We supply wafer handling robots and front ends to semiconductor machine builders, which fit them into their own tools.
We need a pre-aligner to stand beside the robot, so that every wafer enters the process with a known centre and notch direction.

1. Wafers: 300 mm, SEMI M1, 0.775 mm thick, 0.128 kg, laid down up to 4 mm off centre.
2. Report the centre within 0.1 mm and bring the notch to the commanded direction within 0.2°. The robot can correct a reported centre error at pick-up.
3. Turn the wafer at up to 120 rpm. Finish within 4 s of the wafer being held.
4. Touch only the wafer's back, within 60 mm diameter. Drain its static charge and shed no particles onto it.
5. The robot's fork is 75 mm wide inside. It needs 25 mm free under the wafer, out to 110 mm from the centre. The wafer may lie at most 65 mm above the table.
6. At most 360 x 140 x 180 mm and 4 kg, with nothing below the table. A replacement unit must return to within 0.2 mm without re-teaching.
7. House vacuum is 68 to 85 kPa below atmosphere, in 6 mm tube. Signal whether a wafer is held, and keep it held if power fails.
8. The robot controller offers 24 V DC at 0.5 A and one spare 200 V three-phase servo amplifier, 2 A peak, for an incremental encoder. Existing cables plug in from above: round shell 18 (motor), 15-way D-sub (encoder), 9-way D-sub (RS-485) and a six-way rectangular plug (24 V and signals). Earthing to IEC 60204-1.
9. Wear parts must be changeable on a bench with hand tools, leaving the main bearings undisturbed.
10. 200 units a year, at a works cost of €2,800 or less, tooling included.

The designer's answer:

The robot can correct the centre when it picks the wafer up, so I only have to measure that error. That removes an x-y stage, and with it two motors and two guides that €2,800 would hardly carry. One vertical axis turns the wafer once while a sensor watches the rim, then brings the notch round.

**Keeping the drive out from under the wafer**

The wafer may lie 65 mm up and the fork needs 25 mm, so the arm can be 40 mm high at most. A small servo is 40 mm square and 56.5 mm long. Lying down, it fills the arm with nothing left for walls. Standing under the chuck, it leaves 8.5 mm for bearings, vacuum and pad. A flat direct-drive motor would fit and give a better angle, but with its own encoder it would take too much of the cost. I stand an ordinary 50 W servo behind the sensor and drive the chuck by a belt.

The arm's deck is then at 27 mm and the wafer at 57 mm, which leaves 30 mm for the fork. The chuck stands on a cone 66 mm across at its foot, inside the 75 mm fork.

The wafer's inertia is ½ x 0.128 x 0.15² = 0.00144 kg m². With the chuck I estimate 0.00158. The rotor has 0.000004 kg m², and I allow a load of 35 times that at the motor. A 3:1 drive gives 0.00158 / 9 / 0.000004 = 44, too much; 4:1 gives 25. So the pulleys have 20 and 80 teeth, on a 6 mm wide, 520 mm long 2GT belt.

The pad's grip sets the acceleration. Its grooves cover 19 x 25 mm less 48 lands of 2 x 2 mm, or 283 mm². At 55 kPa that pulls with 15.6 N, and I estimate 0.040 N m before the wafer slips, still to be tested. I limit every ramp with a wafer on, stops included, to 20 rad/s², which asks 0.00144 x 20 = 0.029 N m of the grip. The motor gives 0.159 x 4 x 0.9 = 0.57 N m at the chuck, far more than the 0.032 N m that wafer and chuck need. The amplifier is limited to 0.66 N m, which is 26 N in the belt at the pulley's 25.5 mm radius.

Two 6901 bearings sit inside the cone, 11.8 mm between centres. The belt is tensioned to 15 N a span, so it pulls with 30 N, 15 mm below the lower bearing. That bearing sees 30 x 26.8 / 11.8 = 68 N, a light load for its size. A wave washer takes out the play. The short span is a compromise for height: 5 µm of error between the bearings becomes 5 x 150 / 11.8 = 64 µm of height at the rim.

The motor's plate slides in its seat, 5 mm toward the chuck to free the belt and 1.5 mm back to tighten it. The motor turns four times for each chuck turn, so its index pulse can't mark home alone. A flag on the chuck pulley's hub passes a photo-interrupter, which comes out through a small hatch.

**Reading a rim that wobbles**

The sensor straddles the rim, with a lamp below and a line sensor above. A bare LED about 38 mm under the wafer would be cheaper, but its rays fan out. With the rim 5 mm off the beam's centre (4 mm of placing error and the 1 mm notch), 0.3 mm of sag would read as 0.3 x 5 / 38 = 0.04 mm, nearly half the allowance. A 30 mm lens with the LED at its focus makes the rays parallel. The CCD has 2,048 pixels of 14 µm, a line of 28.7 mm, of which the lens lights 28 mm. A red filter glass closes the upper jaw against dust and room light.

One milled aluminium U holds the receiver over the slot, which is 16 mm high. Two dowels run from the sensor base through the top cover into the base, so the sensor returns to its place. A wafer 4 mm off centre stays 14 mm from the throat and 9.2 mm under the upper jaw. The least gap is 4.3 mm, over the head of the lens holder's inner screw; the outer one lies beyond the rim.

**Air, static and dust**

Vacuum enters the hollow shaft from below, through a port block with a lip seal on the shaft's 6 mm tip. The block is also the foot under the arm's nose, so its underside must lie level with the mounting pad. The line runs inlet, valve, tee, filter, chuck; the switch hangs on the tee. The filter thus protects the valve and cleans the air that vents the chuck. The valve is open without power.

The switch is set at 55 kPa. I estimate that an empty chuck already draws 29 to 37 kPa at the tee, and 47 with a dirty filter. The filter therefore needs changing on schedule, or the margin shrinks.

The pad is 49 mm across, of carbon-filled acetal, which is kind to the wafer and conducts. Charge drains through the bare steel cone and shaft, then through conductive bearing grease. The cone's skirt overlaps a step of the bearing housing with a 0.5 mm gap to keep particles in. A sponge strip between tower and sensor base shuts off the belt channel.

**A tower for everything that is plugged in**

The tower holds motor, valve and control board, with all connectors on its top plate. At 200 a year I buy no moulds or dies. A cast base would still need every seat, bore and thread milled, so base, top cover, sensor base and sensor frame are milled from 6061. Shaft, cone and spacers are turned from 303 steel. The tower is laser-cut 304 sheet, 1 mm for its cover and 1.5 mm for frame, board bracket and connector plate. Motor, pulleys, bearings, seal, optics, valve, switch and connectors are bought.

No cable moves. The two sensor leads are tied at the head and clamped inside the tower wall, so the run beside the wafer can't lengthen. They slide sideways into a slot in that wall with their plugs on. Each earth wire has its own terminal.

Assembly starts with the base, then tower frame and motor. The finished spindle follows, then the belt from below, port block, tubes, covers, the bench-built sensor, cone and pad, and last the tower cover and its wired top plate. To change the belt, I open the tower to loosen the motor plate's screws, back off its tension screw, take off the belt cover and port block, and slide the motor forward; the bearings stay put. The unit must leave the table for that, and the sensor only comes off after the tower cover. I accept both for a closed arm.

**Against the list**

- Wafer and placing error: met; 4.3 mm least clearance.
- Centre within 0.1 mm: to be tested; one pixel is 0.014 mm.
- Notch within 0.2°: to be tested. The encoder gives 32,768 counts a turn, or 0.011°, but it sits on the motor and can't see belt error. An error of 0.05 mm in the belt is 0.11° at the chuck.
- 120 rpm: met; the motor turns at 480 of its 3,000 rpm.
- 4 s: to be tested. At 60 rpm, the scan with its ramps takes 1.6 s and half a turn back 0.8 s, which leaves 1.6 s for sums and settling.
- Contact within 60 mm: met; the 49 mm pad stays within 57 mm on a wafer 4 mm off centre. Static and particles: to be tested.
- Fork and wafer height: met; 66 mm cone, 30 mm free out to the sensor at 122 mm, wafer at 57 mm. 25 mm under the wafer, a fork shifted 4 mm to correct the centre clears the cone by 37.5 - 31.4 - 4 = 2.1 mm.
- Size: met, 322 x 136 x 158 mm. Nothing below the table: met on a table at least 7 mm thick. Screws from beneath would leave their heads under it, so the base has an 8 mm thick ear on each side for four M5 x 16 screws from above. With 1 mm washers they reach 7 mm into the table's threads. Mass: 3.5 kg estimated, to be weighed.
- Return within 0.2 mm: to be tested. Two 4 mm dowels stand 88 mm apart; 0.01 mm of play at each, in opposite directions, moves the chuck 0.02 x 209.5 / 88 = 0.05 mm.
- Vacuum: connection met, and holding without power for a wafer at rest, while house vacuum lasts. A turning wafer may slip if the amplifier brakes hard as its power fails; that torque must be worked out against the grip. The held signal is to be tested with a dirty filter.
- Supplies and plugs: shells and ways match, but I must ask the buyer for the cables' insert patterns and pin assignments. At its 0.66 N m limit the motor draws 0.55 x 0.66 / 0.57 = 0.64 A of the amplifier's 2 A; 24 V draw estimated at 0.3 A. Earthing is laid out to the standard, continuity to be tested.
- Bench service: met with hand tools, bearings untouched. The belt is changed as above, the lip seal with the port block off, the pad by its four screws, and the filter from its push-in tubes with the tower open.
- 200 a year: about four a week, with no moulds or dies to buy; machine hours are still to be worked out. €2,800: not costed; it needs quotes for made and bought parts before release. The single axis, belt drive, bent sheet and lack of dies serve it.

design.py (build123d, millimetres) builds the pieces and their assembly, and ends with product, the parts list, where each made piece names the folder of its shop programs. Its other words: bodies: what moves as one, the first standing still; joins: how the copies of a body hold; joints: a tree, each at 0 in the pose drawn; couples: gears, screws, belts and cables; cables: drawn only; order: each copy with the way it comes from, and how far; show: about six seconds of the product at work; part_of: the larger machine; in_place: wound, tied or threaded where it sits; carries: the load of its use; yearly: how many are made in a year; spec: the ratings, loads, sizes and flows of such a product; drives: what moves each axis; tools: tool points with their payload. Part 1 of 3:

FILE: design.py
"""Single-axis vacuum pre-aligner for 300 mm wafers. The chuck turns about z at the origin; the tower stands toward -x."""
import math

from build123d import *


# ---- Threads, holes and sheet
PITCH = {2: 0.4, 2.5: 0.45, 3: 0.5, 4: 0.7, 5: 0.8}
TAP_DRILL = {2: 1.6, 2.5: 2.05, 3: 2.5, 4: 3.3, 5: 4.2}
CLEAR = {2: 2.4, 2.5: 2.9, 3: 3.4, 4: 4.5, 5: 5.5}
CBORE = {2.5: 5, 3: 6.5, 4: 7.5}
CSK = {2: 4.6, 2.5: 5.7}
RUN_OUT = 3                                    # pitches drilled past a blind thread
LEAD_IN = 0.3
SHEET, PANEL = 1, 1.5                          # covers, load-bearing sheet; inside bend radii equal the thickness
CLINCH_D = 4.2
BOARD_T = 1.6

# ---- Base and top cover
HALF_W, NOSE_X, NOSE_R, TAIL_X, STEP_X = 53, 56, 30, -239, -180
ARM_Z, SEAM_Z, DECK_Z, EDGE_R = 3, 16, 27, 3
SEAM_GAP = 0.2
OPENING_D = 77
POCKET = (-119, -72, -40.5, -10)               # x0, x1, y0, y1
POCKET_Z, POCKET_R = 18, 3.5
HATCH, HATCH_W, HATCH_T, HATCH_R, HATCH_PITCH = (-54.5, -29), 30, 2, 2, 22
HATCH_GAP, HATCH_HOLE_D, HATCH_THREAD = 0.3, 26.5, 5.5
HATCH_SCREWS = [(HATCH[0] + i * HATCH_PITCH / 2, HATCH[1] + j * HATCH_PITCH / 2) for i in (-1, 1) for j in (-1, 1)]
COVER_SCREWS = [(x, s * y) for x, y in ((47.5, 24), (-74, 46)) for s in (-1, 1)]
COVER_SEAT_Z, COVER_THREAD = 22, 7.5
ROOF_Z, DUCT_Z = 24.5, 22.5                            # the hollows of the cover
PULLEY_ROOM_R, CHANNEL_R, CHANNEL_END_R = 31, 28, 13   # the belt channel, open from below
BELT_COVER_X, BELT_COVER_Y, BELT_COVER_T, BELT_COVER_GAP, BELT_COVER_THREAD = -230, 36, 2, 0.4, 5.5
BELT_COVER_SCREWS = [(x, s * 32) for x in (-215, -128, -60) for s in (-1, 1)]
HOLLOW_Y, HOLLOW_FRONT_Y, HOLLOW_STEP_X = 39.5, -7.5, -122
WAY_Y, WAY_X = (31, 41), -214                          # ways for tube and leads into the tower
GROOVE_Y, GROOVE_W, GROOVE_Z = -37.5, 3, 13.5          # the groove that keeps the home sensor's lead away from the belt
SPIGOT_D, SPIGOT_H, SPIGOT_END_X = 70, 1.5, -6
EAR_Y, EAR_H, EAR_R = 68, 8, 5                         # an ear on each side of the pad
MOUNT_HOLES = [(x, s * 62) for x in (-232, -186) for s in (-1, 1)]   # M5 x 16 from above into the table, clear of the vacuum switch
MOUNT_DOWELS = [(-209.5, s * 44) for s in (-1, 1)]     # 4 H7
MOUNT_DOWEL_DEPTH = 6

# ---- Belt drive, 2GT profile
BELT_PITCH, BELT_TEETH, BELT_W, BELT_Z = 2, 260, 6, 12
BELT_BACK, BELT_LAND = 0.38, 0.25
BELT_TOOTH = [(0.22, 0.7), (0.5, 0.44), (0.62, 0)]     # half a tooth: along the pitch line, depth
PULLEY_GROOVE = [(0.5, 0.44), (0.56, 0.29), (0.59, 0.13), (0.64, 0.04), (0.74, 0)]   # half a groove, likewise: the tooth bears on both flanks
BIG_TEETH, SMALL_TEETH = 80, 20
BIG_R, SMALL_R = (n * BELT_PITCH / (2 * math.pi) for n in (BIG_TEETH, SMALL_TEETH))
PULLEY_GROOVE_DEPTH, TOOTH_FACE, GUIDE_R, GUIDE_T = 0.75, 7, 27, 0.8   # the guide flange carries the belt's lower edge
MOTOR_X = -209.13                              # the centre distance of the 520 mm belt
MOTOR_W, MOTOR_L, MOTOR_PILOT_D, MOTOR_PCD, MOTOR_SHAFT_D, MOTOR_SHAFT_L, MOTOR_FLANGE_T = 40, 56.5, 30, 46, 8, 25, 5
MOTOR_SCREWS = [(s * MOTOR_PCD / 2 / math.sqrt(2),) * 2 for s in (-1, 1)]
ENCODER_FOOT = 38
MOTOR_SOCKETS = {"power": (12, (-MOTOR_W / 2, -7, 50), 90), "encoder": (10, (0, MOTOR_W / 2, MOTOR_L), 0)}   # width, mouth on the motor's side, turn
MOTOR_SOCKET_T, MOTOR_SOCKET_H, MOTOR_PLUG_DEPTH, MOTOR_PLUG_H = 9, 15, 7, 10
SEAT_Z, PLATE_T, PLATE_X, PLATE_W = 25, 6, (-23, 21), 62
PLATE_SLACK, PLATE_TAKE_UP = 5, 1.5            # the belt passes the small pulley's flange from 4.1 of slack
PLATE_SCREWS = [(i * 13, j * 25.5) for i in (-1, 1) for j in (-1, 1)]
PLATE_THREAD = 11
LUG_L, LUG_Y, LUG_H, LUG_PLAY = 7, (-6, 17), 7.5, 1.5  # the tension screw pulls on the lug, which is too wide to go in the wrong way round
TENSION_Z = 21
MOTOR_Z = SEAT_Z + PLATE_T
SMALL_PULLEY_Z, SET_SCREW_Z = 7.5, 20

# ---- Spindle
BEARING_D, BEARING_OD, BEARING_W, BEARING_Z = 12, 24, 6, (24, 35.8)    # 6901
JOURNAL_D = 12.005                             # k5
HOUSING_D, HOUSING_FLAT_X, HOUSING_GAP = 94, -38.6, 0.6
CUP_Z, FLANGE_Z, SKIRT_STEP_D, SKIRT_STEP_Z, NECK_D, NECK_Z, LIP_D = 22, 24, 58, 27.5, 38, 43, 20.5
HOUSING_SCREW_R, HOUSING_SCREW_ANGLES, HOUSING_SEAT_Z, HOUSING_THREAD = 42, (45, 122, -122, -45), 20.7, 7
HOUSING_DOWEL = (41, 0)
RETAINER_T, RETAINER_PCD, RETAINER_THREAD = 2.4, 31, 7
SPACER_D, SPACER_PLAY = 15.5, 0.2
TIP_LEAD = (0.75, 2)                           # a 20 degree lead-in for the seal's lip, ISO 6194-1
TIP_D, TIP_Z, NUT_D, NUT_PITCH, NUT_H, SEAT_D, VACUUM_D = 6, 4.9, 8, 1, 6.8, 10, 3
SHAFT_FLANGE_D, SHAFT_FLANGE_Z, PILOT_D, NOSE_D, NOSE_Z = 26, (46, 49), 11, 7, 53.5
KEY_W, KEY_L, KEY_Z, KEY_SINK, KEYWAY_R = 3, 6, 20.8, 1.8, 6.4       # DIN 6885
PULLEY_BORE, PULLEY_SPIGOT_Z, PULLEY_WEB_Z, PULLEY_RECESS_D = 25, 10.5, 16, 21
FLAG_Z, FLAG_T, FLAG_D, FLAG_R, FLAG_W, FLAG_PCD = 18.75, 0.5, 42, 34, 6, 33
HOME_ANGLE, HOME_R, HOME_W, HOME_WINDOW_W, HOME_DUCT_W = 212, (31, 55.5), 6, 6.4, 9
HOME_SCREW_R, HOME_THREAD, HOME_TOP_Z, HOME_PLUG_L = 52.5, 7, 21.7, 4
HOME_SLIDE = 17.5                              # drawn back so far, the sensor lifts out through the hatch

# ---- Hub and chuck
CHUCK_ANGLE = -9
HUB_FOOT_D, HUB_TOP_D, HUB_Z = 66, 47, (24.6, 28, 52)   # skirt, foot of the cone, top
HUB_GAP, HUB_ROOM_D, HUB_PCD = 0.5, 44, 18.6
GLAND_DEPTH = 1.15                                      # O-ring 7 x 1.5
PAD_D, WAFER_Z, PAD_PCD, PAD_SEAT_Z = 49, 57, 37, 54.2
GRID, GRID_PITCH, GRID_W, GRID_DEPTH = (7, 9), 3, 1, 0.4

# ---- Port block under the spindle
PORT_X, PORT_HALF_W, PORT_NOSE_X, PORT_BAR_W, PORT_BAR_Z = -41, 41, 35, 14, 6.5
RISER_X, RISER_Z, PORT_BOSS_D, PORT_BOSS_Z = -29, 15.5, 18, 8.5
SEAL_D, SEAL_W, SUMP_D, SUMP_Z = 12, 3, 9, 1.4
GALLERY_Z, GALLERY_L, PORT_Z, PORT_DEPTH, LINK_X = 3.1, 38, 10.5, 8.5, -33.5
PORT_SCREWS, PORT_SCREW_THREAD = [(x, s * 36) for x in (-33, 18) for s in (-1, 1)], 6.5
PORT_DOWELS, PORT_DOWEL_L = [(-7.5, s * 36) for s in (-1, 1)], 12   # they guide the block 5.7 before the seal meets the shaft
PLUG_THREAD, PORT_THREAD = 5.2, 5

# ---- Edge sensor
BEAM_X = -150                                  # the rim of a SEMI M1 300 mm wafer
SENSOR_L, SENSOR_W, SENSOR_Z = 56, 98, 45
SENSOR_SCREWS = [(BEAM_X + i * 23, j * 43.5) for i in (-1, 1) for j in (-1, 1)]
SENSOR_SEAT_Z, SENSOR_THREAD = 39.5, 8         # its screws pass through the top cover into the base
DUST_SEAL, DUST_SEAL_LEAD = (4.5, 96, 12), 1.5   # thick, long, high: sponge between the tower's wall and the sensor base
SENSOR_DOWELS = [(BEAM_X + 16.5, s * 43.5) for s in (-1, 1)]
SENSOR_JACKS = [(BEAM_X - 16.5, s * 43.5) for s in (-1, 1)]
DOWEL_D, DOWEL_DEPTH = 3, 6
HEAD_X, HEAD_Y, HEAD_Z = (-178, -123), 32, 135
SLOT_Z, THROAT_X, HEAD_CORNER_R = (51, 67), -168, 4.5
HEAD_ROOM = (-171.8, -129.2, 71, 125.5)        # x0, x1, z0, z1
HEAD_SCREWS = [(x, z) for x in (-174.5, -126.5) for z in (79, 131)]
HEAD_THREAD = 7
JAW_SCREWS = [(BEAM_X + i * 22.5, j * 26.5) for i in (-1, 1) for j in (-1, 1)]
JAW_DOWELS = [(BEAM_X, s * 26.5) for s in (-1, 1)]
JAW_SEAT_Z, JAW_THREAD = 34.5, 7.5
WINDOW, WINDOW_R, HOLDER_Z, HOLDER_GAP = (-167.5, -128.5, -21, 21), 4.5, 43, 0.1
HOLDER_SCREWS = [(BEAM_X + s * 12.5, s * 16) for s in (-1, 1)]
LENS_D, LENS_CLEAR_D, LENS_EDGE, LENS_Z, LENS_SHIFT = 30, 28, 1.4, 44.2, 0.5
LENS_R, LENS_CONIC = 22.1, -0.74               # with the LED at its focus the rays are parallel within 0.04 degrees
LIGHT_D, LIGHT_CONE_D, LIGHT_STEP_Z = 20, 27, 37
LAMP_D, LAMP_BORE, LAMP_Z, LAMP_SPIGOT_H, LAMP_PCD, LAMP_THREAD = 34, 16, 18.6, 3, 27, 7
LAMP_WINDOW = (-168.5, -131.5, -34, 18.5)
SLIT_L, SLIT_W, EYE, EYE_D = 30, 6, (-142.5, 9), 4
GLASS, GLASS_AT, GLASS_R, GLASS_GAP, GLASS_SINK = (34, 17, 2), (BEAM_X, 4), 3, 0.1, 0.2   # the red filter that shuts slit and eye
CCD_X, CCD_BODY = sum(HEAD_X) / 2, (41.6, 10, 4.4)                                # a 22-pin DIP, rows 10.16 apart
CCD_POSTS, CCD_POST_H = [(i * 10.5, j * 16.5) for i in (-1, 1) for j in (-1, 1)], 8
HOOD_X, HOOD_Y, HOOD_Z, HOOD_FLANGE_Z, HOOD_SCREW = (-164.5, -139.5), -53, (99, 124.5), 133.3, (-152, 129.3)
HEAD_GROMMET, HEAD_GROMMET_D, HEAD_PIERCE = (-153, 111), 20, 4.5   # the hole passes the 8 way plug, 18.4 across its corners
LEAD_X, LEAD_Y, LEAD_D, LEAD_GRIP = -173, -41.5, 3.4, 0.15         # tie and clamp each sink this far into the jackets
CLIP, CLIP_T, SADDLE_H = (-177.5, -160, 64.5, 82.5), 1.2, 6        # x0, x1, z0, z1
TIE_X, TIE_Z, TIE_W, TIE_T, TIE_HEAD, TIE_BRIDGE = -168.5, 67, 2.5, 1, (3.6, 5, 4.7), 2

# ---- Tower
TOWER_X, TOWER_Y, TOWER_Z = (-266, -180), HALF_W + SHEET, 135
TOWER_TAB_X, TOWER_TAB_Z, TOWER_SCREWS, TOWER_THREAD = -238, 17.5, [(-229, 23), (-188.5, 23)], 7
TOWER_LIP_Y, TOWER_RETURN_Y, RELIEF = 44.5, 48, 0.5
LID_SCREWS = [(x, s * 49) for x in (-257, -189) for s in (-1, 1)]
SWITCH, SWITCH_HOLE, SWITCH_BEZEL, SWITCH_W, SWITCH_PROUD, SWITCH_DEPTH = (-209, 104.5), 31, 33, 30, 7.5, 15.5
RATING_PLATE, SERIAL_PLATE, PORT_TAG = (-219.5, 54.5, 57, 26), (-205.5, 33, 30, 10), (-208, -47, 6, 10)   # centre and size
FRAME_X, FRAME_Y, FRAME_Z, FRAME_CUT, FRAME_CUT_Z = (-264, -181.2), 51.5, 133.2, (-234.5, 41.5), 30.5
FRAME_SCREWS, FRAME_THREAD = [(x, s * 46.5) for x in (-221, -197) for s in (-1, 1)], 8
BRACKET_Y, BRACKET_Z, BRACKET_TOE_X, BRACKET_SCREWS = 47, 103, -248, [(-254, y) for y in (-30, 0, 30)]
WALL_GROMMET, WALL_GROMMET_D = (-39.8, 52), 12
WALL_SLOT_W, GROMMET_LIP, GROMMET_SKIN, GROMMET_SLIT = 4.5, 2, 1, 0.2   # the head leads slide in from the wall's edge
CLAMP_X, CLAMP_W, CLAMP_T, CLAMP_REACH, POST_W, POST_Z = -193, 8, 1, 9, 13, 57   # their clamp and its post inside the wall
EARTH, STUD_D = (40, 88), 3                    # a flush clinch stud in the frame
LID_EARTHS = {"inlet": ((-226, -38), 90), "motor": ((-225, 20), -90), "frame": ((-206, -1), 0)}   # a stud for each earth wire, and its tag's turn
ROUND_AT, ROUND_D, ROUND_FLANGE, ROUND_PITCH, ROUND_H = (-201, -26.5), 28.6, 35, 27, 19   # MIL-DTL-5015 shell 18
ROUND_SCREWS = [(i * ROUND_PITCH / 2, j * ROUND_PITCH / 2) for i in (-1, 1) for j in (-1, 1)]
DSUBS = {"encoder": ((-207, 31), 0, 33.3), "data": ((-203, 12), 0, 25), "supply": ((-238, -8.5), 90, 33.3)}   # centre, angle, posts of IEC 60807-3
DSUB_CUTS, DSUB_CUT_W, DSUB_CUT_R = {"encoder": 30.5, "data": 22.2}, 13, 2.1   # front-mount cut-outs of IEC 60807-3, shells A and E
DSUB_REARS, DSUB_REAR_W, DSUB_HOLE_D = {"encoder": 27.51, "data": 19.28}, 10.72, 3.1   # their rear shells
SUPPLY_CUT, SUPPLY_REAR, REAR_DEPTH = (27.5, 11), (26.9, 10.4), 8
INLET, INLET_D, INLET_FLATS, INLET_NUT_H = (-240, 24), 14, 17, 3
INLET_KEY_W, INLET_PLAY = 13, 0.2              # two flats on its thread hold it in the plate

# ---- Vacuum line
TUBE_D, TUBE_BORE, TUBE_Y, TUBE_Z, TUBE_X, SOCKET_DEPTH, FITTING_H = 4, 2.5, 36, 19, -205, 12.5, 15
VALVE_Z, VALVE_H, VALVE_SCREWS = DECK_Z + PANEL, 15.5, [(-242.5, 16), (-242.5, 42.5)]
FILTER_Z, TEE_Z, INLET_LOW = (33, 77), 89, -18
TUBE_CROSSING = [(-124, TUBE_Y), (-96, 1)]     # its slanted run over the belt
TUBE_CLIP_X, TUBE_CLIP_RUN, TUBE_CLIP_TAB = -138, 14, 7.5   # the second clip stands on that run, at the channel's edge

# ---- Boards. Each socket: ways, x, y on its board; no two on a board have the same number of ways
CONTROL_SIZE, CONTROL_Z, CONTROL_POST_H = (90, 60), 70, 6
CONTROL_HOLES = [(i * 41, j * 26) for i in (-1, 1) for j in (-1, 1)]
CONTROL_SOCKETS = {"supply": (6, -12, 23.5), "data": (3, 10.5, 23.5), "head A": (7, -34.5, -15), "head B": (8, -34.5, -7),
                   "switch": (4, -26, 24), "arm": (5, -27, -24), "valve": (2, 2, -15)}
EDGE_SOCKETS = ("supply", "data")              # they lie at the board's top edge and are plugged from above
SIGNAL_SIZE, SIGNAL_AT, SIGNAL_POST_H = (37, 38), (-150.5, 103.5), 8
SIGNAL_HOLES = [(i * 14, j * 14.5) for i in (-1, 1) for j in (-1, 1)]
SIGNAL_SOCKETS = {"head A": (7, 0, 5), "head B": (8, 0, 12), "ccd": (6, 0, -6)}
CCD_SIZE, CCD_SOCKETS = (42, 44), {"ccd": (6, 0, 11)}
LAMP_SIZE, LAMP_EDGE, LAMP_SOCKET = (34, 40), 8, (2, -5, -26)
SOCKET_T, SOCKET_H, PLUG_H = 4.5, 6, 8
CONTACT_GRIP = 0.02                            # a side, on the plugs that hold by friction

UP, DOWN = (Align.CENTER, Align.CENTER, Align.MIN), (Align.CENTER, Align.CENTER, Align.MAX)
PX, NX, PY, NY, PZ, NZ = (1, 0, 0), (-1, 0, 0), (0, 1, 0), (0, -1, 0), (0, 0, 1), (0, 0, -1)


# ======== Shared features

def polar(r, angle):
    return r * math.cos(math.radians(angle)), r * math.sin(math.radians(angle))


def ring(pcd, count, start=0):
    return [polar(pcd / 2, start + 360 * k / count) for k in range(count)]


def level(points, z, about=(0, 0)):
    return [(about[0] + x, about[1] + y, z) for x, y in points]


def upright(points, y):
    return [(x, y, z) for x, z in points]


def at(point, way=PZ):
    return Plane(point, z_dir=way).location


def drill(points, way, d, depth, sink=0):
    """Holes from points along way; sink is the diameter of a 90 degree countersink."""
    with Locations(*[at(p, way) for p in points]):
        Cylinder(d / 2, depth, align=UP, mode=Mode.SUBTRACT)
        if sink:
            Cone(sink / 2, d / 2, (sink - d) / 2, align=UP, mode=Mode.SUBTRACT)


def ream(points, way, d, depth):
    drill(points, way, d, depth, d + 2 * LEAD_IN)


def tap(points, way, m, depth, blind=True):
    drill(points, way, m, depth)
    if blind:
        drill(points, way, TAP_DRILL[m], depth + RUN_OUT * PITCH[m])


def counterbore(points, way, m, seat, depth):
    drill(points, way, CBORE[m], seat)
    drill(points, way, CLEAR[m], depth)


def patch(x0, x1, y0, y1, r=0):
    with BuildSketch() as shape:
        with Locations(((x0 + x1) / 2, (y0 + y1) / 2)):
            RectangleRounded(x1 - x0, y1 - y0, r) if r else Rectangle(x1 - x0, y1 - y0)
    return shape.sketch


def rise(sketch, z0, z1, mode=Mode.ADD):
    extrude(Plane.XY.offset(z0) * sketch, amount=z1 - z0, dir=PZ, mode=mode)


def across(sketch, y0, y1, mode=Mode.ADD):
    """Extrudes a sketch drawn in x and z along y."""
    extrude(Plane.XZ.offset(-y0) * sketch, amount=y1 - y0, dir=PY, mode=mode)


def along(sketch, x0, x1, mode=Mode.ADD):
    """Extrudes a sketch drawn in y and z along x."""
    extrude(Plane.YZ.offset(x0) * sketch, amount=x1 - x0, dir=PX, mode=mode)


def chamfered(profile):
    """The corners (r, z) of a turned profile; a third number chamfers that corner."""
    corners = []
    for k, (r, z, *size) in enumerate(profile):
        for other in (profile[k - 1], profile[(k + 1) % len(profile)]) if size else ():
            share = size[0] / math.dist((r, z), other[:2])
            corners.append((r + (other[0] - r) * share, z + (other[1] - z) * share))
        if not size:
            corners.append((r, z))
    return corners


def turned(profile, mode=Mode.ADD):
    with BuildSketch(Plane.XZ) as section:
        with BuildLine():
            Polyline(*chamfered(profile), close=True)
        make_face()
    revolve(section.sketch, Axis.Z, mode=mode)


def folded(middle, t):
    """The section of sheet t thick that follows the middle line, bent at an inside radius of t."""
    with BuildSketch() as section:
        with BuildLine():
            FilletPolyline(*middle, radius=1.5 * t)
        trace(line_width=t)
    return section.sketch


def hexagon(flats, z0, z1, mode=Mode.ADD):
    with BuildSketch() as section:
        RegularPolygon(flats / 2, 6, major_radius=False)
    rise(section.sketch, z0, z1, mode)


# ======== Base

def arm_outline(x0):
    with BuildSketch() as shape:
        add(patch(x0, NOSE_X, -HALF_W, HALF_W))
        fillet(shape.vertices().group_by(Axis.X)[-1], NOSE_R)
    return shape.sketch


def belt_channel():
    lean = math.degrees(math.asin((CHANNEL_R - CHANNEL_END_R) / -MOTOR_X))
    (x0, y0), (x1, y1) = polar(CHANNEL_R, 90 + lean), polar(CHANNEL_END_R, 90 + lean)
    with BuildSketch() as shape:
        with BuildLine():
            ThreePointArc((x0, -y0), (CHANNEL_R, 0), (x0, y0))
            Line((x0, y0), (MOTOR_X + x1, y1))
            ThreePointArc((MOTOR_X + x1, y1), (MOTOR_X - CHANNEL_END_R, 0), (MOTOR_X + x1, -y1))
            Line((MOTOR_X + x1, -y1), (x0, -y0))
        make_face()
        Circle(PULLEY_ROOM_R)
    return shape.sketch


def spigot_outline():
    with BuildSketch() as shape:
        Circle(SPIGOT_D / 2 - 0.015)
        add(patch(-SPIGOT_D, SPIGOT_END_X, -SPIGOT_D, SPIGOT_D), mode=Mode.SUBTRACT)
    return shape.sketch


def belt_cover_outline(grow=0.0):
    return patch(BELT_COVER_X - grow, PORT_X - BELT_COVER_GAP + grow, -BELT_COVER_Y - grow, BELT_COVER_Y + grow, 6.5 + grow)


def motor_seat():
    return patch(SEAT_END_X, STEP_X + 10, -PLATE_W / 2 - 0.1, PLATE_W / 2 + 0.1, 4.5)


def lug_pocket():
    return patch(SEAT_END_X, MOTOR_X + PLATE_X[0] + LUG_L + PLATE_SLACK + LUG_PLAY, LUG_Y[0] - LUG_PLAY, LUG_Y[1] + LUG_PLAY, 4.5)


def lead_groove():
    with BuildSketch() as shape:
        for a, b in zip(GROOVE_WAY, GROOVE_WAY[1:]):
            SlotCenterPoint(((a[0] + b[0]) / 2, (a[1] + b[1]) / 2), b, GROOVE_W)
    return shape.sketch


def lead_ways():
    return [patch(WAY_X, STEP_X + 10, *sorted(s * y for y in WAY_Y), 4.5) for s in (-1, 1)]


HOUSING_SCREWS = [polar(HOUSING_SCREW_R, a) for a in HOUSING_SCREW_ANGLES]
HOME_SCREW = polar(HOME_SCREW_R, HOME_ANGLE)
GROOVE_WAY = [polar(HOME_R[1] + HOME_PLUG_L + 2, HOME_ANGLE), (GROOVE_Y / math.tan(math.radians(HOME_ANGLE)), GROOVE_Y), (STEP_X + 8, GROOVE_Y)]
SEAT_END_X, LUG_FLOOR_Z = MOTOR_X + PLATE_X[0] - PLATE_TAKE_UP, SEAT_Z - LUG_H - 0.5
PORT_DOWEL_DEPTH = PORT_DOWEL_L - ARM_Z + 0.5
TUBE_CLIPS = [Plane((TUBE_CLIP_X, TUBE_Y, SEAM_Z)).location,
              Plane((*TUBE_CROSSING[0], SEAM_Z), x_dir=Vector(TUBE_CROSSING[0]) - Vector(TUBE_CROSSING[1])).location * Pos(-TUBE_CLIP_RUN, 0)]
CLIP_SCREWS = [tuple((place * Pos(0, -TUBE_CLIP_TAB)).position)[:2] for place in TUBE_CLIPS]
REBATE_Z = ARM_Z + BELT_COVER_T


def make_base():
    with BuildPart() as base:
        rise(arm_outline(TAIL_X), ARM_Z, SEAM_Z)
        rise(patch(TAIL_X, STEP_X, -HALF_W, HALF_W), 0, DECK_Z)
        rise(patch(TAIL_X, STEP_X, -EAR_Y, EAR_Y, EAR_R), 0, EAR_H)
        rise(spigot_outline(), SEAM_Z, SEAM_Z + SPIGOT_H)
        rise(belt_channel(), 0, DECK_Z, Mode.SUBTRACT)
        rise(motor_seat(), SEAT_Z, DECK_Z, Mode.SUBTRACT)
        rise(lug_pocket(), LUG_FLOOR_Z, SEAT_Z, Mode.SUBTRACT)
        drill([(TAIL_X, 0, TENSION_Z)], PX, CLEAR[3], SEAT_END_X - TAIL_X)
        rise(lead_groove(), GROOVE_Z, SEAM_Z, Mode.SUBTRACT)
        for way in lead_ways():
            rise(way, SEAM_Z, DECK_Z, Mode.SUBTRACT)
        rise(belt_cover_outline(BELT_COVER_GAP), 0, REBATE_Z, Mode.SUBTRACT)
        tap(level(BELT_COVER_SCREWS, REBATE_Z), PZ, 2.5, BELT_COVER_THREAD)
        tap(level(PORT_SCREWS, ARM_Z), PZ, 2.5, PORT_SCREW_THREAD)
        ream(level(PORT_DOWELS, ARM_Z), PZ, DOWEL_D + 0.03, PORT_DOWEL_DEPTH)
        tap(level(HOUSING_SCREWS + CLIP_SCREWS, SEAM_Z), NZ, 3, HOUSING_THREAD)
        tap(level(COVER_SCREWS, SEAM_Z), NZ, 3, COVER_THREAD)
        tap(level([HOME_SCREW], SEAM_Z), NZ, 2.5, HOME_THREAD)
        tap(level(SENSOR_SCREWS, SEAM_Z), NZ, 4, SENSOR_THREAD)
        tap(level(PLATE_SCREWS, SEAT_Z, (MOTOR_X, 0)), NZ, 4, PLATE_THREAD)
        tap(level(FRAME_SCREWS, DECK_Z), NZ, 4, FRAME_THREAD)
        tap(upright(TOWER_SCREWS, -HALF_W), PY, 3, TOWER_THREAD)
        tap(upright(TOWER_SCREWS, HALF_W), NY, 3, TOWER_THREAD)
        drill(level(MOUNT_HOLES, EAR_H), NZ, CLEAR[5], EAR_H)
        ream(level(MOUNT_DOWELS, 0), PZ, 4, MOUNT_DOWEL_DEPTH)
        ream(level(SENSOR_DOWELS + [HOUSING_DOWEL], SEAM_Z), NZ, DOWEL_D - 0.02, DOWEL_DEPTH)
    return base.part


def make_belt_cover():
    """With this and the port block off, the belt is changed from below."""
    with BuildPart() as cover:
        rise(belt_cover_outline(), ARM_Z, REBATE_Z)
        drill(level(BELT_COVER_SCREWS, ARM_Z), PZ, CLEAR[2.5], BELT_COVER_T, CSK[2.5])
    return cover.part


def cover_hollow():
    """The room under the top cover for the housing, the tube and the leads."""
    with BuildSketch() as shape:
        Circle(HOUSING_D / 2 + HOUSING_GAP)
        add(patch(-HOUSING_D, HOUSING_FLAT_X - HOUSING_GAP / 2, -HOUSING_D, HOUSING_D), mode=Mode.SUBTRACT)
        add(patch(STEP_X - 10, -20, HOLLOW_FRONT_Y, HOLLOW_Y))
        add(patch(STEP_X - 10, HOLLOW_STEP_X, -HOLLOW_Y, HOLLOW_Y, 4.5))
    return shape.sketch


def home_duct():
    """The room in which the home sensor is drawn back to the hatch."""
    with BuildSketch() as shape:
        with Locations(Rot(Z=HOME_ANGLE)):
            add(patch(HOME_R[0], HOME_R[1] + HOME_SLIDE + 1, -HOME_DUCT_W / 2, HOME_DUCT_W / 2, 3.5))
    return shape.sketch


def hatch_outline(grow=0.0):
    half = HATCH_W / 2 + grow
    return patch(HATCH[0] - half, HATCH[0] + half, HATCH[1] - half, HATCH[1] + half, HATCH_R + grow)


def make_top_cover():
    with BuildPart() as cover:
        rise(arm_outline(STEP_X + SEAM_GAP), SEAM_Z, DECK_Z)
        fillet(cover.faces().sort_by(Axis.Z)[-1].edges().sort_by(Axis.X)[1:], EDGE_R)
        rise(cover_hollow(), SEAM_Z, ROOF_Z, Mode.SUBTRACT)
        rise(home_duct(), SEAM_Z, DUCT_Z, Mode.SUBTRACT)
        rise(patch(*LAMP_WINDOW, 4.5), SEAM_Z, DECK_Z, Mode.SUBTRACT)
        drill([(0, 0, DECK_Z)], NZ, OPENING_D, DECK_Z - SEAM_Z)
        rise(patch(*POCKET, POCKET_R), POCKET_Z, DECK_Z, Mode.SUBTRACT)
        rise(hatch_outline(HATCH_GAP), DECK_Z - HATCH_T, DECK_Z, Mode.SUBTRACT)
        drill(level([HATCH], DECK_Z), NZ, HATCH_HOLE_D, DECK_Z - SEAM_Z)
        tap(level(HATCH_SCREWS, DECK_Z - HATCH_T), NZ, 2, HATCH_THREAD)
        counterbore(level(COVER_SCREWS, DECK_Z), NZ, 3, DECK_Z - COVER_SEAT_Z, DECK_Z - SEAM_Z)
        drill(level(SENSOR_SCREWS, DECK_Z), NZ, CLEAR[4], DECK_Z - SEAM_Z)
        ream(level(SENSOR_DOWELS, SEAM_Z), PZ, DOWEL_D + 0.03, DECK_Z - SEAM_Z)
    return cover.part


def make_access_plate():
    with BuildPart() as plate:
        rise(hatch_outline(), DECK_Z - HATCH_T, DECK_Z)
        drill(level(HATCH_SCREWS, DECK_Z), NZ, CLEAR[2], HATCH_T, CSK[2])
    return plate.part


def port_plate():
    return patch(PORT_X, PORT_NOSE_X, -PORT_HALF_W, PORT_HALF_W, 5)


def port_bar():
    with BuildSketch() as shape:
        Circle(PORT_BOSS_D / 2)
        add(patch(PORT_X, 0, -PORT_BAR_W / 2, PORT_BAR_W / 2))
        fillet(shape.vertices().filter_by(lambda v: -PORT_BOSS_D / 2 < v.X < -1), 6.5)
    return shape.sketch


def make_port_block():
    """Carries the rotary seal, leads the vacuum under the pulley, and is the foot of the arm."""
    with BuildPart() as block:
        rise(port_plate(), 0, ARM_Z)
        rise(port_bar(), ARM_Z, PORT_BAR_Z)
        rise(patch(PORT_X, RISER_X, -PORT_BAR_W / 2, PORT_BAR_W / 2), PORT_BAR_Z, RISER_Z)
        Cylinder(PORT_BOSS_D / 2, PORT_BOSS_Z, align=UP)
        ream([(0, 0, PORT_BOSS_Z)], NZ, SEAL_D, SEAL_W)
        drill([(0, 0, PORT_BOSS_Z)], NZ, SUMP_D, PORT_BOSS_Z - SUMP_Z)
        drill([(PORT_X, 0, GALLERY_Z)], PX, TAP_DRILL[4], GALLERY_L)
        tap([(PORT_X, 0, GALLERY_Z)], PX, 4, PLUG_THREAD, blind=False)
        drill([(PORT_X, 0, PORT_Z)], PX, TAP_DRILL[5], PORT_DEPTH)
        tap([(PORT_X, 0, PORT_Z)], PX, 5, PORT_THREAD, blind=False)
        drill([(LINK_X, 0, RISER_Z)], NZ, TAP_DRILL[3], RISER_Z - GALLERY_Z)
        tap([(LINK_X, 0, RISER_Z)], NZ, 3, 4, blind=False)
        drill(level(PORT_SCREWS, 0), PZ, CLEAR[2.5], ARM_Z, CSK[2.5])
        ream(level(PORT_DOWELS, ARM_Z), NZ, DOWEL_D - 0.02, ARM_Z)
    return block.part


def plate_outline():
    return patch(*PLATE_X, -PLATE_W / 2, PLATE_W / 2, 5)


def lug_outline():
    return patch(PLATE_X[0], PLATE_X[0] + LUG_L, *LUG_Y, 3)


def make_motor_plate():
    with BuildPart() as plate:
        with BuildSketch():
            add(plate_outline())
            with Locations(*[(x + (PLATE_TAKE_UP - PLATE_SLACK) / 2, y) for x, y in PLATE_SCREWS]):
                SlotCenterToCenter(PLATE_SLACK + PLATE_TAKE_UP, CLEAR[4], mode=Mode.SUBTRACT)
        extrude(amount=PLATE_T)
        rise(lug_outline(), -LUG_H, 0)
        tap([(PLATE_X[0], 0, TENSION_Z - SEAT_Z)], PX, 3, LUG_L, blind=False)
        ream([(0, 0, PLATE_T)], NZ, MOTOR_PILOT_D, PLATE_T)
        tap(level(MOTOR_SCREWS, PLATE_T), NZ, 4, PLATE_T, blind=False)
    return plate.part


# ======== Spindle

HOUSING = [(SPIGOT_D / 2, SEAM_Z, 0.5), (HOUSING_D / 2, SEAM_Z, 0.3), (HOUSING_D / 2, FLANGE_Z, 0.3), (SKIRT_STEP_D / 2, FLANGE_Z),
           (SKIRT_STEP_D / 2, SKIRT_STEP_Z, 0.5), (NECK_D / 2, SKIRT_STEP_Z), (NECK_D / 2, NECK_Z, 0.3), (BEARING_OD / 2, NECK_Z, 0.4),
           (BEARING_OD / 2, BEARING_Z[0]), (LIP_D / 2, BEARING_Z[0]), (LIP_D / 2, CUP_Z), (SPIGOT_D / 2, CUP_Z)]
RETAINER = [(LIP_D / 2, 0), (NECK_D / 2, 0), (NECK_D / 2, RETAINER_T, 0.3), (LIP_D / 2, RETAINER_T, 0.3)]
SPACER_L = BEARING_Z[1] - BEARING_Z[0] - BEARING_W
SPACER = [(BEARING_D / 2 + 0.05, 0), (SPACER_D / 2, 0), (SPACER_D / 2, SPACER_L), (BEARING_D / 2 + 0.05, SPACER_L, 0.3)]
OUTER_SPACER = [(LIP_D / 2, 0), (BEARING_OD / 2 - 0.05, 0), (BEARING_OD / 2 - 0.05, SPACER_L - SPACER_PLAY, 0.3), (LIP_D / 2, SPACER_L - SPACER_PLAY)]
NUT_Z = PULLEY_WEB_Z - NUT_H
THREAD_Z, RELIEF_R, RELIEF_Z = NUT_Z - 0.3, NUT_D / 2 - 0.7, (PULLEY_WEB_Z - 0.2, PULLEY_WEB_Z + 1.3)
JOURNAL_Z = (BEARING_Z[0] + 0.3, BEARING_Z[1] + BEARING_W)
SHAFT = [(VACUUM_D / 2, TIP_Z), (TIP_D / 2 - TIP_LEAD[0], TIP_Z), (TIP_D / 2, TIP_Z + TIP_LEAD[1]), (TIP_D / 2, THREAD_Z), (NUT_D / 2, THREAD_Z, 0.5), (NUT_D / 2, RELIEF_Z[0]),
         (RELIEF_R, RELIEF_Z[0]), (RELIEF_R, RELIEF_Z[1]), (SEAT_D / 2 - 0.01, RELIEF_Z[1], 0.3), (SEAT_D / 2 - 0.01, JOURNAL_Z[0]),
         (JOURNAL_D / 2, JOURNAL_Z[0], 0.4), (JOURNAL_D / 2, JOURNAL_Z[1]), (SPACER_D / 2, JOURNAL_Z[1]), (SPACER_D / 2, SHAFT_FLANGE_Z[0]),
         (SHAFT_FLANGE_D / 2, SHAFT_FLANGE_Z[0], 0.3), (SHAFT_FLANGE_D / 2, SHAFT_FLANGE_Z[1], 0.3), (PILOT_D / 2 - 0.01, SHAFT_FLANGE_Z[1]),
         (PILOT_D / 2 - 0.01, HUB_Z[2] - GLAND_DEPTH, 0.3), (NOSE_D / 2 - 0.02, HUB_Z[2] - GLAND_DEPTH), (NOSE_D / 2 - 0.02, NOSE_Z, 0.3), (VACUUM_D / 2, NOSE_Z)]
TEETH_Z = (BELT_Z - TOOTH_FACE / 2, BELT_Z + TOOTH_FACE / 2)
GUIDE_Z = TEETH_Z[0] - GUIDE_T
PULLEY_HUB = [(PULLEY_RECESS_D / 2, PULLEY_SPIGOT_Z, 0.5), (PULLEY_BORE / 2 - 0.015, PULLEY_SPIGOT_Z, 0.4), (PULLEY_BORE / 2 - 0.015, TEETH_Z[1]), (FLAG_D / 2, TEETH_Z[1], 0.3),
              (FLAG_D / 2, FLAG_Z, 0.3), (SPACER_D / 2, FLAG_Z), (SPACER_D / 2, BEARING_Z[0], 0.3), (SEAT_D / 2, BEARING_Z[0], 0.3), (SEAT_D / 2, PULLEY_WEB_Z), (PULLEY_RECESS_D / 2, PULLEY_WEB_Z)]
HUB = [(SKIRT_STEP_D / 2 + HUB_GAP, HUB_Z[0], 0.5), (HUB_FOOT_D / 2, HUB_Z[0], 0.3), (HUB_FOOT_D / 2, HUB_Z[1]), (HUB_TOP_D / 2, HUB_Z[2]),
       (PILOT_D / 2, HUB_Z[2]), (PILOT_D / 2, SHAFT_FLANGE_Z[1], 0.5), (SHAFT_FLANGE_D / 2 + 0.6, SHAFT_FLANGE_Z[1]), (SHAFT_FLANGE_D / 2 + 0.6, SHAFT_FLANGE_Z[0], 0.5),
       (HUB_ROOM_D / 2, SHAFT_FLANGE_Z[0]), (SKIRT_STEP_D / 2 + HUB_GAP, HUB_Z[1] + HUB_GAP)]
PAD = [(NOSE_D / 2, HUB_Z[2]), (PAD_D / 2, HUB_Z[2], 0.3), (PAD_D / 2, WAFER_Z, 0.5), (VACUUM_D / 2, WAFER_Z), (VACUUM_D / 2, NOSE_Z + 0.3), (NOSE_D / 2, NOSE_Z + 0.3)]
RETAINER_SCREWS, HUB_SCREWS, PAD_SCREWS, FLAG_SCREWS = ring(RETAINER_PCD, 3), ring(HUB_PCD, 3), ring(PAD_PCD, 4, 45), ring(FLAG_PCD, 4, 45)


def home_window():
    with BuildSketch() as shape:
        with Locations(Rot(Z=HOME_ANGLE)):
            add(patch(25, HOUSING_D / 2 + 8, -HOME_WINDOW_W / 2, HOME_WINDOW_W / 2))
    return shape.sketch


def make_bearing_housing():
    with BuildPart() as housing:
        turned(HOUSING)
        rise(patch(-HOUSING_D, HOUSING_FLAT_X, -HOUSING_D, HOUSING_D), SEAM_Z, FLANGE_Z, Mode.SUBTRACT)
        rise(home_window(), SEAM_Z, CUP_Z, Mode.SUBTRACT)
        counterbore(level(HOUSING_SCREWS, FLANGE_Z), NZ, 3, FLANGE_Z - HOUSING_SEAT_Z, FLANGE_Z - SEAM_Z)
        tap(level(RETAINER_SCREWS, NECK_Z), NZ, 2.5, RETAINER_THREAD)
        ream(level([HOUSING_DOWEL], SEAM_Z), PZ, DOWEL_D + 0.05, FLANGE_Z - SEAM_Z)
    return housing.part


def make_bearing_retainer():
    with BuildPart() as retainer:
        turned(RETAINER)
        drill(level(RETAINER_SCREWS, RETAINER_T), NZ, CLEAR[2.5], RETAINER_T, CSK[2.5])
    return retainer.part


def make_bearing_spacer():
    with BuildPart() as spacer:
        turned(SPACER)
    return spacer.part


def make_outer_spacer():
    """Shorter than the inner one by more than both bearings' end play, so that the wave washer's push goes through the balls."""
    with BuildPart() as spacer:
        turned(OUTER_SPACER)
    return spacer.part


def key_outline():
    """A parallel key seen along x."""
    with BuildSketch() as shape:
        with Locations((0, KEY_Z)):
            SlotOverall(KEY_L, KEY_W, rotation=90)
    return shape.sketch


def make_spindle_shaft():
    with BuildPart() as shaft:
        turned(SHAFT)
        along(key_outline(), SEAT_D / 2 - KEY_SINK, SEAT_D, Mode.SUBTRACT)
        tap(level(HUB_SCREWS, SHAFT_FLANGE_Z[1]), NZ, 2.5, SHAFT_FLANGE_Z[1] - SHAFT_FLANGE_Z[0], blind=False)
    return shaft.part


def make_pulley_hub():
    """Keyed to the shaft; the pulley sits on its spigot, and four screws draw flag, hub and pulley together."""
    with BuildPart() as hub:
        turned(PULLEY_HUB)
        rise(patch(0, KEYWAY_R, -KEY_W / 2, KEY_W / 2), PULLEY_WEB_Z, BEARING_Z[0], Mode.SUBTRACT)
        drill(level(FLAG_SCREWS, FLAG_Z), NZ, CLEAR[2.5], FLAG_Z - TEETH_Z[1])
    return hub.part


def flag_outline():
    with BuildSketch() as shape:
        Circle(FLAG_D / 2)
        add(patch(0, FLAG_R, -FLAG_W / 2, FLAG_W / 2, 1))
        Circle(SPACER_D / 2 + 0.2, mode=Mode.SUBTRACT)
    return shape.sketch


def make_home_flag():
    with BuildPart() as flag:
        rise(flag_outline(), 0, FLAG_T)
        drill(level(FLAG_SCREWS, 0), PZ, CLEAR[2.5], FLAG_T)
    return flag.part


def make_hub_cone():
    with BuildPart() as hub:
        turned(HUB)
        drill(level(HUB_SCREWS, HUB_Z[2]), NZ, CLEAR[2.5], HUB_Z[2] - SHAFT_FLANGE_Z[1], CSK[2.5])
        tap(level(PAD_SCREWS, HUB_Z[2]), NZ, 2.5, HUB_Z[2] - SHAFT_FLANGE_Z[0], blind=False)
    return hub.part


def make_chuck_pad():
    """A field of crossing grooves spreads the vacuum under the wafer."""
    length_x, length_y = ((n - 1) * GRID_PITCH for n in GRID)
    with BuildPart() as pad:
        turned(PAD)
        with BuildSketch(Plane.XY.offset(WAFER_Z)):
            RectangleRounded(length_x + GRID_W, length_y + GRID_W, GRID_W / 2)
            with GridLocations(GRID_PITCH, GRID_PITCH, GRID[0] - 1, GRID[1] - 1):
                Rectangle(GRID_PITCH - GRID_W, GRID_PITCH - GRID_W, mode=Mode.SUBTRACT)
        extrude(amount=-GRID_DEPTH, mode=Mode.SUBTRACT)
        counterbore(level(PAD_SCREWS, WAFER_Z), NZ, 2.5, WAFER_Z - PAD_SEAT_Z, WAFER_Z - HUB_Z[2])
    return pad.part


# ======== Edge sensor

SENSOR_BACK_X = BEAM_X - SENSOR_L / 2
LAMP_SCREWS = ring(LAMP_PCD, 2)
LAMP_HOLDER = [(LAMP_BORE / 2, LAMP_Z), (LAMP_D / 2, LAMP_Z), (LAMP_D / 2, DECK_Z, 0.3), (LIGHT_D / 2 - 0.05, DECK_Z),
               (LIGHT_D / 2 - 0.05, DECK_Z + LAMP_SPIGOT_H, 0.4), (LAMP_BORE / 2, DECK_Z + LAMP_SPIGOT_H)]


def lens_height(r):
    """The height of the lens's convex face over its flat one, r from its axis."""
    rim, here = (v ** 2 / (LENS_R + math.sqrt(LENS_R ** 2 - (1 + LENS_CONIC) * v ** 2)) for v in (LENS_D / 2, r))
    return LENS_EDGE + rim - here


LENS_SEAT_Z = round(LENS_Z + lens_height(LENS_CLEAR_D / 2), 2)


def window_outline(grow=0.0):
    x0, x1, y0, y1 = WINDOW
    return patch(x0 - grow, x1 + grow, y0 - grow, y1 + grow, WINDOW_R + grow)


def sensor_outline():
    return patch(SENSOR_BACK_X, SENSOR_BACK_X + SENSOR_L, -SENSOR_W / 2, SENSOR_W / 2, 1)


def make_sensor_base():
    height = SENSOR_Z - DECK_Z
    with BuildPart() as block:
        rise(sensor_outline(), DECK_Z, SENSOR_Z)
        chamfer(block.faces().sort_by(Axis.Z)[-1].edges(), LEAD_IN)
        with BuildSketch(mode=Mode.PRIVATE) as lead_in, Locations((SENSOR_BACK_X, DECK_Z)):   # it rides over the dust seal
            RegularPolygon(DUST_SEAL_LEAD, 4)
        across(lead_in.sketch, -SENSOR_W / 2, SENSOR_W / 2, Mode.SUBTRACT)
        rise(window_outline(), HOLDER_Z, SENSOR_Z, Mode.SUBTRACT)
        drill([(BEAM_X, 0, HOLDER_Z)], NZ, LIGHT_CONE_D, HOLDER_Z - LIGHT_STEP_Z)
        ream([(BEAM_X, 0, DECK_Z)], PZ, LIGHT_D, height)
        counterbore(level(SENSOR_SCREWS, SENSOR_Z), NZ, 4, SENSOR_Z - SENSOR_SEAT_Z, height)
        counterbore(level(JAW_SCREWS, DECK_Z), PZ, 4, JAW_SEAT_Z - DECK_Z, height)
        ream(level(SENSOR_DOWELS, DECK_Z), PZ, DOWEL_D + 0.03, height)
        ream(level(JAW_DOWELS, SENSOR_Z), NZ, DOWEL_D - 0.02, DOWEL_DEPTH)
        drill(level(SENSOR_JACKS, DECK_Z), PZ, CLEAR[3], height - HEAD_THREAD)
        tap(level(SENSOR_JACKS, SENSOR_Z), NZ, 3, HEAD_THREAD, blind=False)   # for the screws that lift it off its dowels
        tap(level(HOLDER_SCREWS, HOLDER_Z), NZ, 2.5, LAMP_THREAD)
        tap(level(LAMP_SCREWS, DECK_Z, (BEAM_X, 0)), PZ, 2.5, LAMP_THREAD)
    return block.part


def frame_outline():
    """The U of the sensor frame, in x and z."""
    with BuildSketch() as shape:
        add(patch(*HEAD_X, SENSOR_Z, HEAD_Z))
        add(patch(THROAT_X, 0, *SLOT_Z, HEAD_CORNER_R), mode=Mode.SUBTRACT)
    return shape.sketch


def slit_outline():
    return patch(BEAM_X - SLIT_L / 2, BEAM_X + SLIT_L / 2, -SLIT_W / 2, SLIT_W / 2, SLIT_W / 2 - 0.2)


def glass_outline(grow=0.0):
    (x, y), half_l, half_w = GLASS_AT, GLASS[0] / 2 + grow, GLASS[1] / 2 + grow
    return patch(x - half_l, x + half_l, y - half_w, y + half_w, GLASS_R + grow)


GLASS_SEAT_Z = SLOT_Z[1] + GLASS_SINK + GLASS[2]


def make_sensor_frame():
    floor = HEAD_ROOM[2] - SLOT_Z[1]
    with BuildPart() as frame:
        across(frame_outline(), -HEAD_Y, HEAD_Y)
        across(patch(*HEAD_ROOM, HEAD_CORNER_R), -HEAD_Y, HEAD_Y, Mode.SUBTRACT)
        rise(window_outline(), SENSOR_Z, SLOT_Z[0] + HEAD_CORNER_R, Mode.SUBTRACT)
        rise(glass_outline(GLASS_GAP), SLOT_Z[1] - HEAD_CORNER_R, GLASS_SEAT_Z, Mode.SUBTRACT)
        rise(slit_outline(), GLASS_SEAT_Z, HEAD_ROOM[2] + 0.5, Mode.SUBTRACT)
        drill(level([EYE], SLOT_Z[1]), PZ, EYE_D, floor + 1)
        drill(level(CCD_POSTS, SLOT_Z[1], (CCD_X, 0)), PZ, CLEAR[2.5], floor + 1, CSK[2.5])
        tap(level(JAW_SCREWS, SENSOR_Z), PZ, 4, JAW_THREAD)
        ream(level(JAW_DOWELS, SENSOR_Z), PZ, DOWEL_D + 0.03, SLOT_Z[0] - SENSOR_Z)
        tap(upright(HEAD_SCREWS + [HOOD_SCREW], -HEAD_Y), PY, 3, HEAD_THREAD)
        tap(upright(HEAD_SCREWS, HEAD_Y), NY, 3, HEAD_THREAD)
    return frame.part


def make_lens_holder():
    """The lens sits a little off the pixel line, which keeps its inner reflection off the sensor. A spanner reaches its screws through the wafer slot."""
    with BuildPart() as holder:
        rise(window_outline(-HOLDER_GAP), HOLDER_Z, SLOT_Z[0])
        ream([(BEAM_X, LENS_SHIFT, HOLDER_Z)], PZ, LENS_D + 0.1, LENS_SEAT_Z - HOLDER_Z)
        drill([(BEAM_X, LENS_SHIFT, HOLDER_Z)], PZ, LENS_CLEAR_D, SLOT_Z[0] - HOLDER_Z)
        drill(level(HOLDER_SCREWS, SLOT_Z[0]), NZ, CLEAR[2.5], SLOT_Z[0] - HOLDER_Z)
    return holder.part


def make_lamp_holder():
    with BuildPart() as holder:
        turned(LAMP_HOLDER)
        drill(level(LAMP_SCREWS, LAMP_Z), PZ, CLEAR[2.5], DECK_Z - LAMP_Z)
    return holder.part


def head_cover_outline():
    return patch(*HEAD_X, SLOT_Z[1], HEAD_Z, 0.5)


def make_front_cover():
    with BuildPart() as cover:
        across(head_cover_outline(), -HEAD_Y - SHEET, -HEAD_Y)
        drill(upright(HEAD_SCREWS + [HOOD_SCREW], -HEAD_Y), NY, CLEAR[3], SHEET)
        drill(upright([HEAD_GROMMET], -HEAD_Y), NY, HEAD_GROMMET_D, SHEET)
    return cover.part


SIGNAL_POSTS = [(SIGNAL_AT[0] + x, SIGNAL_AT[1] + z) for x, z in SIGNAL_HOLES]


def make_back_cover():
    with BuildPart() as cover:
        across(head_cover_outline(), HEAD_Y, HEAD_Y + SHEET)
        drill(upright(HEAD_SCREWS, HEAD_Y), PY, CLEAR[3], SHEET)
        drill(upright(SIGNAL_POSTS, HEAD_Y), PY, CLINCH_D, SHEET)
    return cover.part


HOOD_BACK_Y, BEND = -HEAD_Y - SHEET, 2 * SHEET
HOOD_FRONT_TOP = HOOD_Z[1] - BEND - RELIEF

def make_cable_hood():
    h = SHEET / 2
    with BuildPart() as hood:
        along(folded([(HOOD_BACK_Y - h, HOOD_FLANGE_Z), (HOOD_BACK_Y - h, HOOD_Z[1] - h), (HOOD_Y + h, HOOD_Z[1] - h), (HOOD_Y + h, HOOD_Z[0])], SHEET), HOOD_X[0], HOOD_X[1] - BEND)
        rise(folded([(HOOD_X[0], HOOD_Y + h), (HOOD_X[1] - h, HOOD_Y + h), (HOOD_X[1] - h, HOOD_BACK_Y - RELIEF)], SHEET), HOOD_Z[0], HOOD_FRONT_TOP)
        drill(upright([HOOD_SCREW], HOOD_BACK_Y), NY, CLEAR[3], SHEET)
    return hood.part


# ======== Tower

LID_Z = TOWER_Z - PANEL
WALL_Z = (DECK_Z + 0.2, LID_Z - BEND - RELIEF)
LIP_X = (TOWER_X[0] + BEND + RELIEF, FRAME_X[1] - PANEL - 0.4)
CONTROL_POSTS = [(y, CONTROL_Z + z) for y, z in CONTROL_HOLES]
GRIPPED_R = LEAD_D / 2 - LEAD_GRIP
POST_X, POST_Y = (CLAMP_X - POST_W / 2, CLAMP_X + POST_W / 2), WALL_GROMMET[0] + GRIPPED_R + CLAMP_T
CLAMP_SCREW = (CLAMP_X, WALL_GROMMET[1] - CLAMP_REACH)


def make_tower_cover():
    (x0, x1), y, h = TOWER_X, TOWER_Y - SHEET / 2, SHEET / 2
    with BuildPart() as cover:
        rise(folded([(x1 - h, -TOWER_RETURN_Y), (x1 - h, -y), (x0 + h, -y), (x0 + h, y), (x1 - h, y), (x1 - h, TOWER_RETURN_Y)], SHEET), *WALL_Z)
        along(patch(-TOWER_Y + BEND + RELIEF, TOWER_Y - BEND - RELIEF, WALL_Z[1], LID_Z), x0, x0 + SHEET)
        for s in (-1, 1):
            along(folded([(s * y, WALL_Z[1]), (s * y, LID_Z - h), (s * TOWER_LIP_Y, LID_Z - h)], SHEET), *LIP_X)
            across(patch(TOWER_TAB_X, LIP_X[1], TOWER_TAB_Z, WALL_Z[0]), s * y - h, s * y + h)
            drill(upright(TOWER_SCREWS, s * HALF_W), (0, s, 0), CLEAR[3], SHEET)
        across(patch(SWITCH[0] - SWITCH_HOLE / 2, SWITCH[0] + SWITCH_HOLE / 2, SWITCH[1] - SWITCH_HOLE / 2, SWITCH[1] + SWITCH_HOLE / 2), -TOWER_Y, -HALF_W, Mode.SUBTRACT)
        drill(level(LID_SCREWS, LID_Z), NZ, CLINCH_D, BEND)
    return cover.part


def wall_keyhole():
    """The grommet's hole and its slot to the wall's front edge, in y and z. The cover's return shuts the slot."""
    y, z = WALL_GROMMET
    with BuildSketch() as shape:
        with Locations(WALL_GROMMET):
            Circle(WALL_GROMMET_D / 2)
        add(patch(-FRAME_Y, y, z - WALL_SLOT_W / 2, z + WALL_SLOT_W / 2))
        add(patch(-FRAME_Y - 3, -FRAME_Y, z - WALL_GROMMET_D / 2, z + WALL_GROMMET_D / 2))
        fillet(shape.vertices().filter_by(lambda v: abs(v.Y - z) < WALL_SLOT_W / 2 + 0.1), 1)
    return shape.sketch


def make_tower_frame():
    """The tower's floor, and its wall toward the sensor. The wall's top is caught between the cover's lips and returns, and props the connector plate.
    A post, bent up out of the floor's window, carries the clamp of the head leads."""
    (x0, x1), h = FRAME_X, PANEL / 2
    with BuildPart() as frame:
        across(folded([(x0, DECK_Z + h), (x1 - h, DECK_Z + h), (x1 - h, FRAME_Z)], PANEL), -FRAME_Y, FRAME_Y)
        rise(patch(FRAME_CUT[0], x1 + 1, -FRAME_CUT[1], FRAME_CUT[1]), DECK_Z, FRAME_CUT_Z, Mode.SUBTRACT)
        drill(level(FRAME_SCREWS, DECK_Z), PZ, CLEAR[4], PANEL)
        drill(level(VALVE_SCREWS, DECK_Z), PZ, CLEAR[2.5], PANEL)
        drill(level(BRACKET_SCREWS, DECK_Z), PZ, CLEAR[3], PANEL)
        along(folded([(-FRAME_CUT[1], DECK_Z + h), (POST_Y + h, DECK_Z + h), (POST_Y + h, POST_Z)], PANEL), *POST_X)
        drill(upright([CLAMP_SCREW], POST_Y), PY, CLINCH_D, PANEL)
        along(wall_keyhole(), x1 - PANEL, x1, Mode.SUBTRACT)
        drill([(x1, *EARTH)], NX, STUD_D, PANEL)
    return frame.part


def make_board_bracket():
    x, h = FRAME_X[0], PANEL / 2
    with BuildPart() as bracket:
        across(folded([(x + h, BRACKET_Z), (x + h, VALVE_Z + h), (BRACKET_TOE_X, VALVE_Z + h)], PANEL), -BRACKET_Y, BRACKET_Y)
        drill([(x, *p) for p in CONTROL_POSTS], PX, CLINCH_D, PANEL)
        drill(level(BRACKET_SCREWS, VALVE_Z), PZ, CLINCH_D, PANEL)
    return bracket.part


def dsub_place(name, z=0):
    centre, angle, _ = DSUBS[name]
    return Location((*centre, z), (0, 0, angle))


def dsub_posts(name):
    (x, y), angle, span = DSUBS[name]
    return [(x + dx, y + dy) for dx, dy in ring(span, 2, angle)]


def d_shape(length, width, r):
    """The outline of a D-sub, its length taken over the rounded corners."""
    with BuildSketch() as shape:
        Trapezoid(length + 2 * r * (1 / math.tan(math.radians(40)) - 1), width, 80)
        fillet(shape.vertices(), r)
    return shape.sketch


def inlet_section(play=0.0):
    with BuildSketch() as shape:
        Circle((INLET_D + play) / 2)
        Rectangle(INLET_KEY_W + play, 2 * INLET_D, mode=Mode.INTERSECT)
    return shape.sketch


def lid_blank():
    with BuildSketch() as shape:
        add(patch(*TOWER_X, -TOWER_Y, TOWER_Y, 1))
        with Locations(ROUND_AT):
            Circle(ROUND_D / 2 + 0.3, mode=Mode.SUBTRACT)
            with Locations(*ROUND_SCREWS):
                Circle(CLEAR[3] / 2, mode=Mode.SUBTRACT)
        with Locations(*LID_SCREWS):
            Circle(CLEAR[3] / 2, mode=Mode.SUBTRACT)
        with Locations(INLET):
            add(inlet_section(INLET_PLAY), mode=Mode.SUBTRACT)
        for name, length in DSUB_CUTS.items():
            with Locations(dsub_place(name)):
                add(d_shape(length, DSUB_CUT_W, DSUB_CUT_R), mode=Mode.SUBTRACT)
                SlotCenterToCenter(DSUBS[name][2], DSUB_HOLE_D, mode=Mode.SUBTRACT)
        with Locations(dsub_place("supply")):
            RectangleRounded(*SUPPLY_CUT, 2, mode=Mode.SUBTRACT)
    return shape.sketch


LID_STUDS = [point for point, _ in LID_EARTHS.values()]


def make_connector_plate():
    with BuildPart() as plate:
        rise(lid_blank(), LID_Z, TOWER_Z)
        drill(level(dsub_posts("supply"), TOWER_Z), NZ, DSUB_HOLE_D, PANEL)
        drill(level(LID_STUDS, TOWER_Z), NZ, STUD_D, PANEL)
    return plate.part


# ======== Circuit boards, bare

def bare_board(outline, holes, d):
    with BuildPart() as board:
        rise(outline, 0, BOARD_T)
        drill(level(holes, 0), PZ, d, BOARD_T)
    return board.part


def centred(size, r=1):
    return patch(-size[0] / 2, size[0] / 2, -size[1] / 2, size[1] / 2, r)


def make_control_board():
    return bare_board(centred(CONTROL_SIZE), CONTROL_HOLES, 3.2)


def make_signal_board():
    return bare_board(centred(SIGNAL_SIZE), SIGNAL_HOLES, 3.2)


def make_ccd_board():
    return bare_board(centred(CCD_SIZE), CCD_POSTS, 2.7)


def make_lamp_board():
    return bare_board(patch(-LAMP_SIZE[0] / 2, LAMP_SIZE[0] / 2, LAMP_EDGE - LAMP_SIZE[1], LAMP_EDGE, 1), LAMP_SCREWS, 2.7)


# ======== Bought: fasteners

def shank(m, length):
    return [(m / 2, -length, 0.1 * m), (0, -length)]


def make_cap_screw(m, length):
    """ISO 4762."""
    head, key = {2.5: (4.5, 2), 3: (5.5, 2.5), 4: (7, 3)}[m]
    with BuildPart() as screw:
        turned([(0, m), (head / 2, m, 0.1 * m), (head / 2, 0), (m / 2, 0), *shank(m, length)])
        hexagon(key, 0.45 * m, m, Mode.SUBTRACT)
    return screw.part


def make_pan_screw(m, length):
    """ISO 7045."""
    head, height = {2.5: (5, 2.1), 3: (5.6, 2.4)}[m]
    with BuildPart() as screw:
        Cylinder(head / 2, height, align=UP)
        fillet(screw.edges().group_by(Axis.Z)[-1], 0.5 * height)
        turned([(0, 0), (m / 2, 0), *shank(m, length)])
        with Locations((0, 0, height)):
            for turn in (0, 90):
                Box(0.9 * m, 0.22 * m, 0.55 * height, rotation=(0, 0, turn), align=DOWN, mode=Mode.SUBTRACT)
    return screw.part
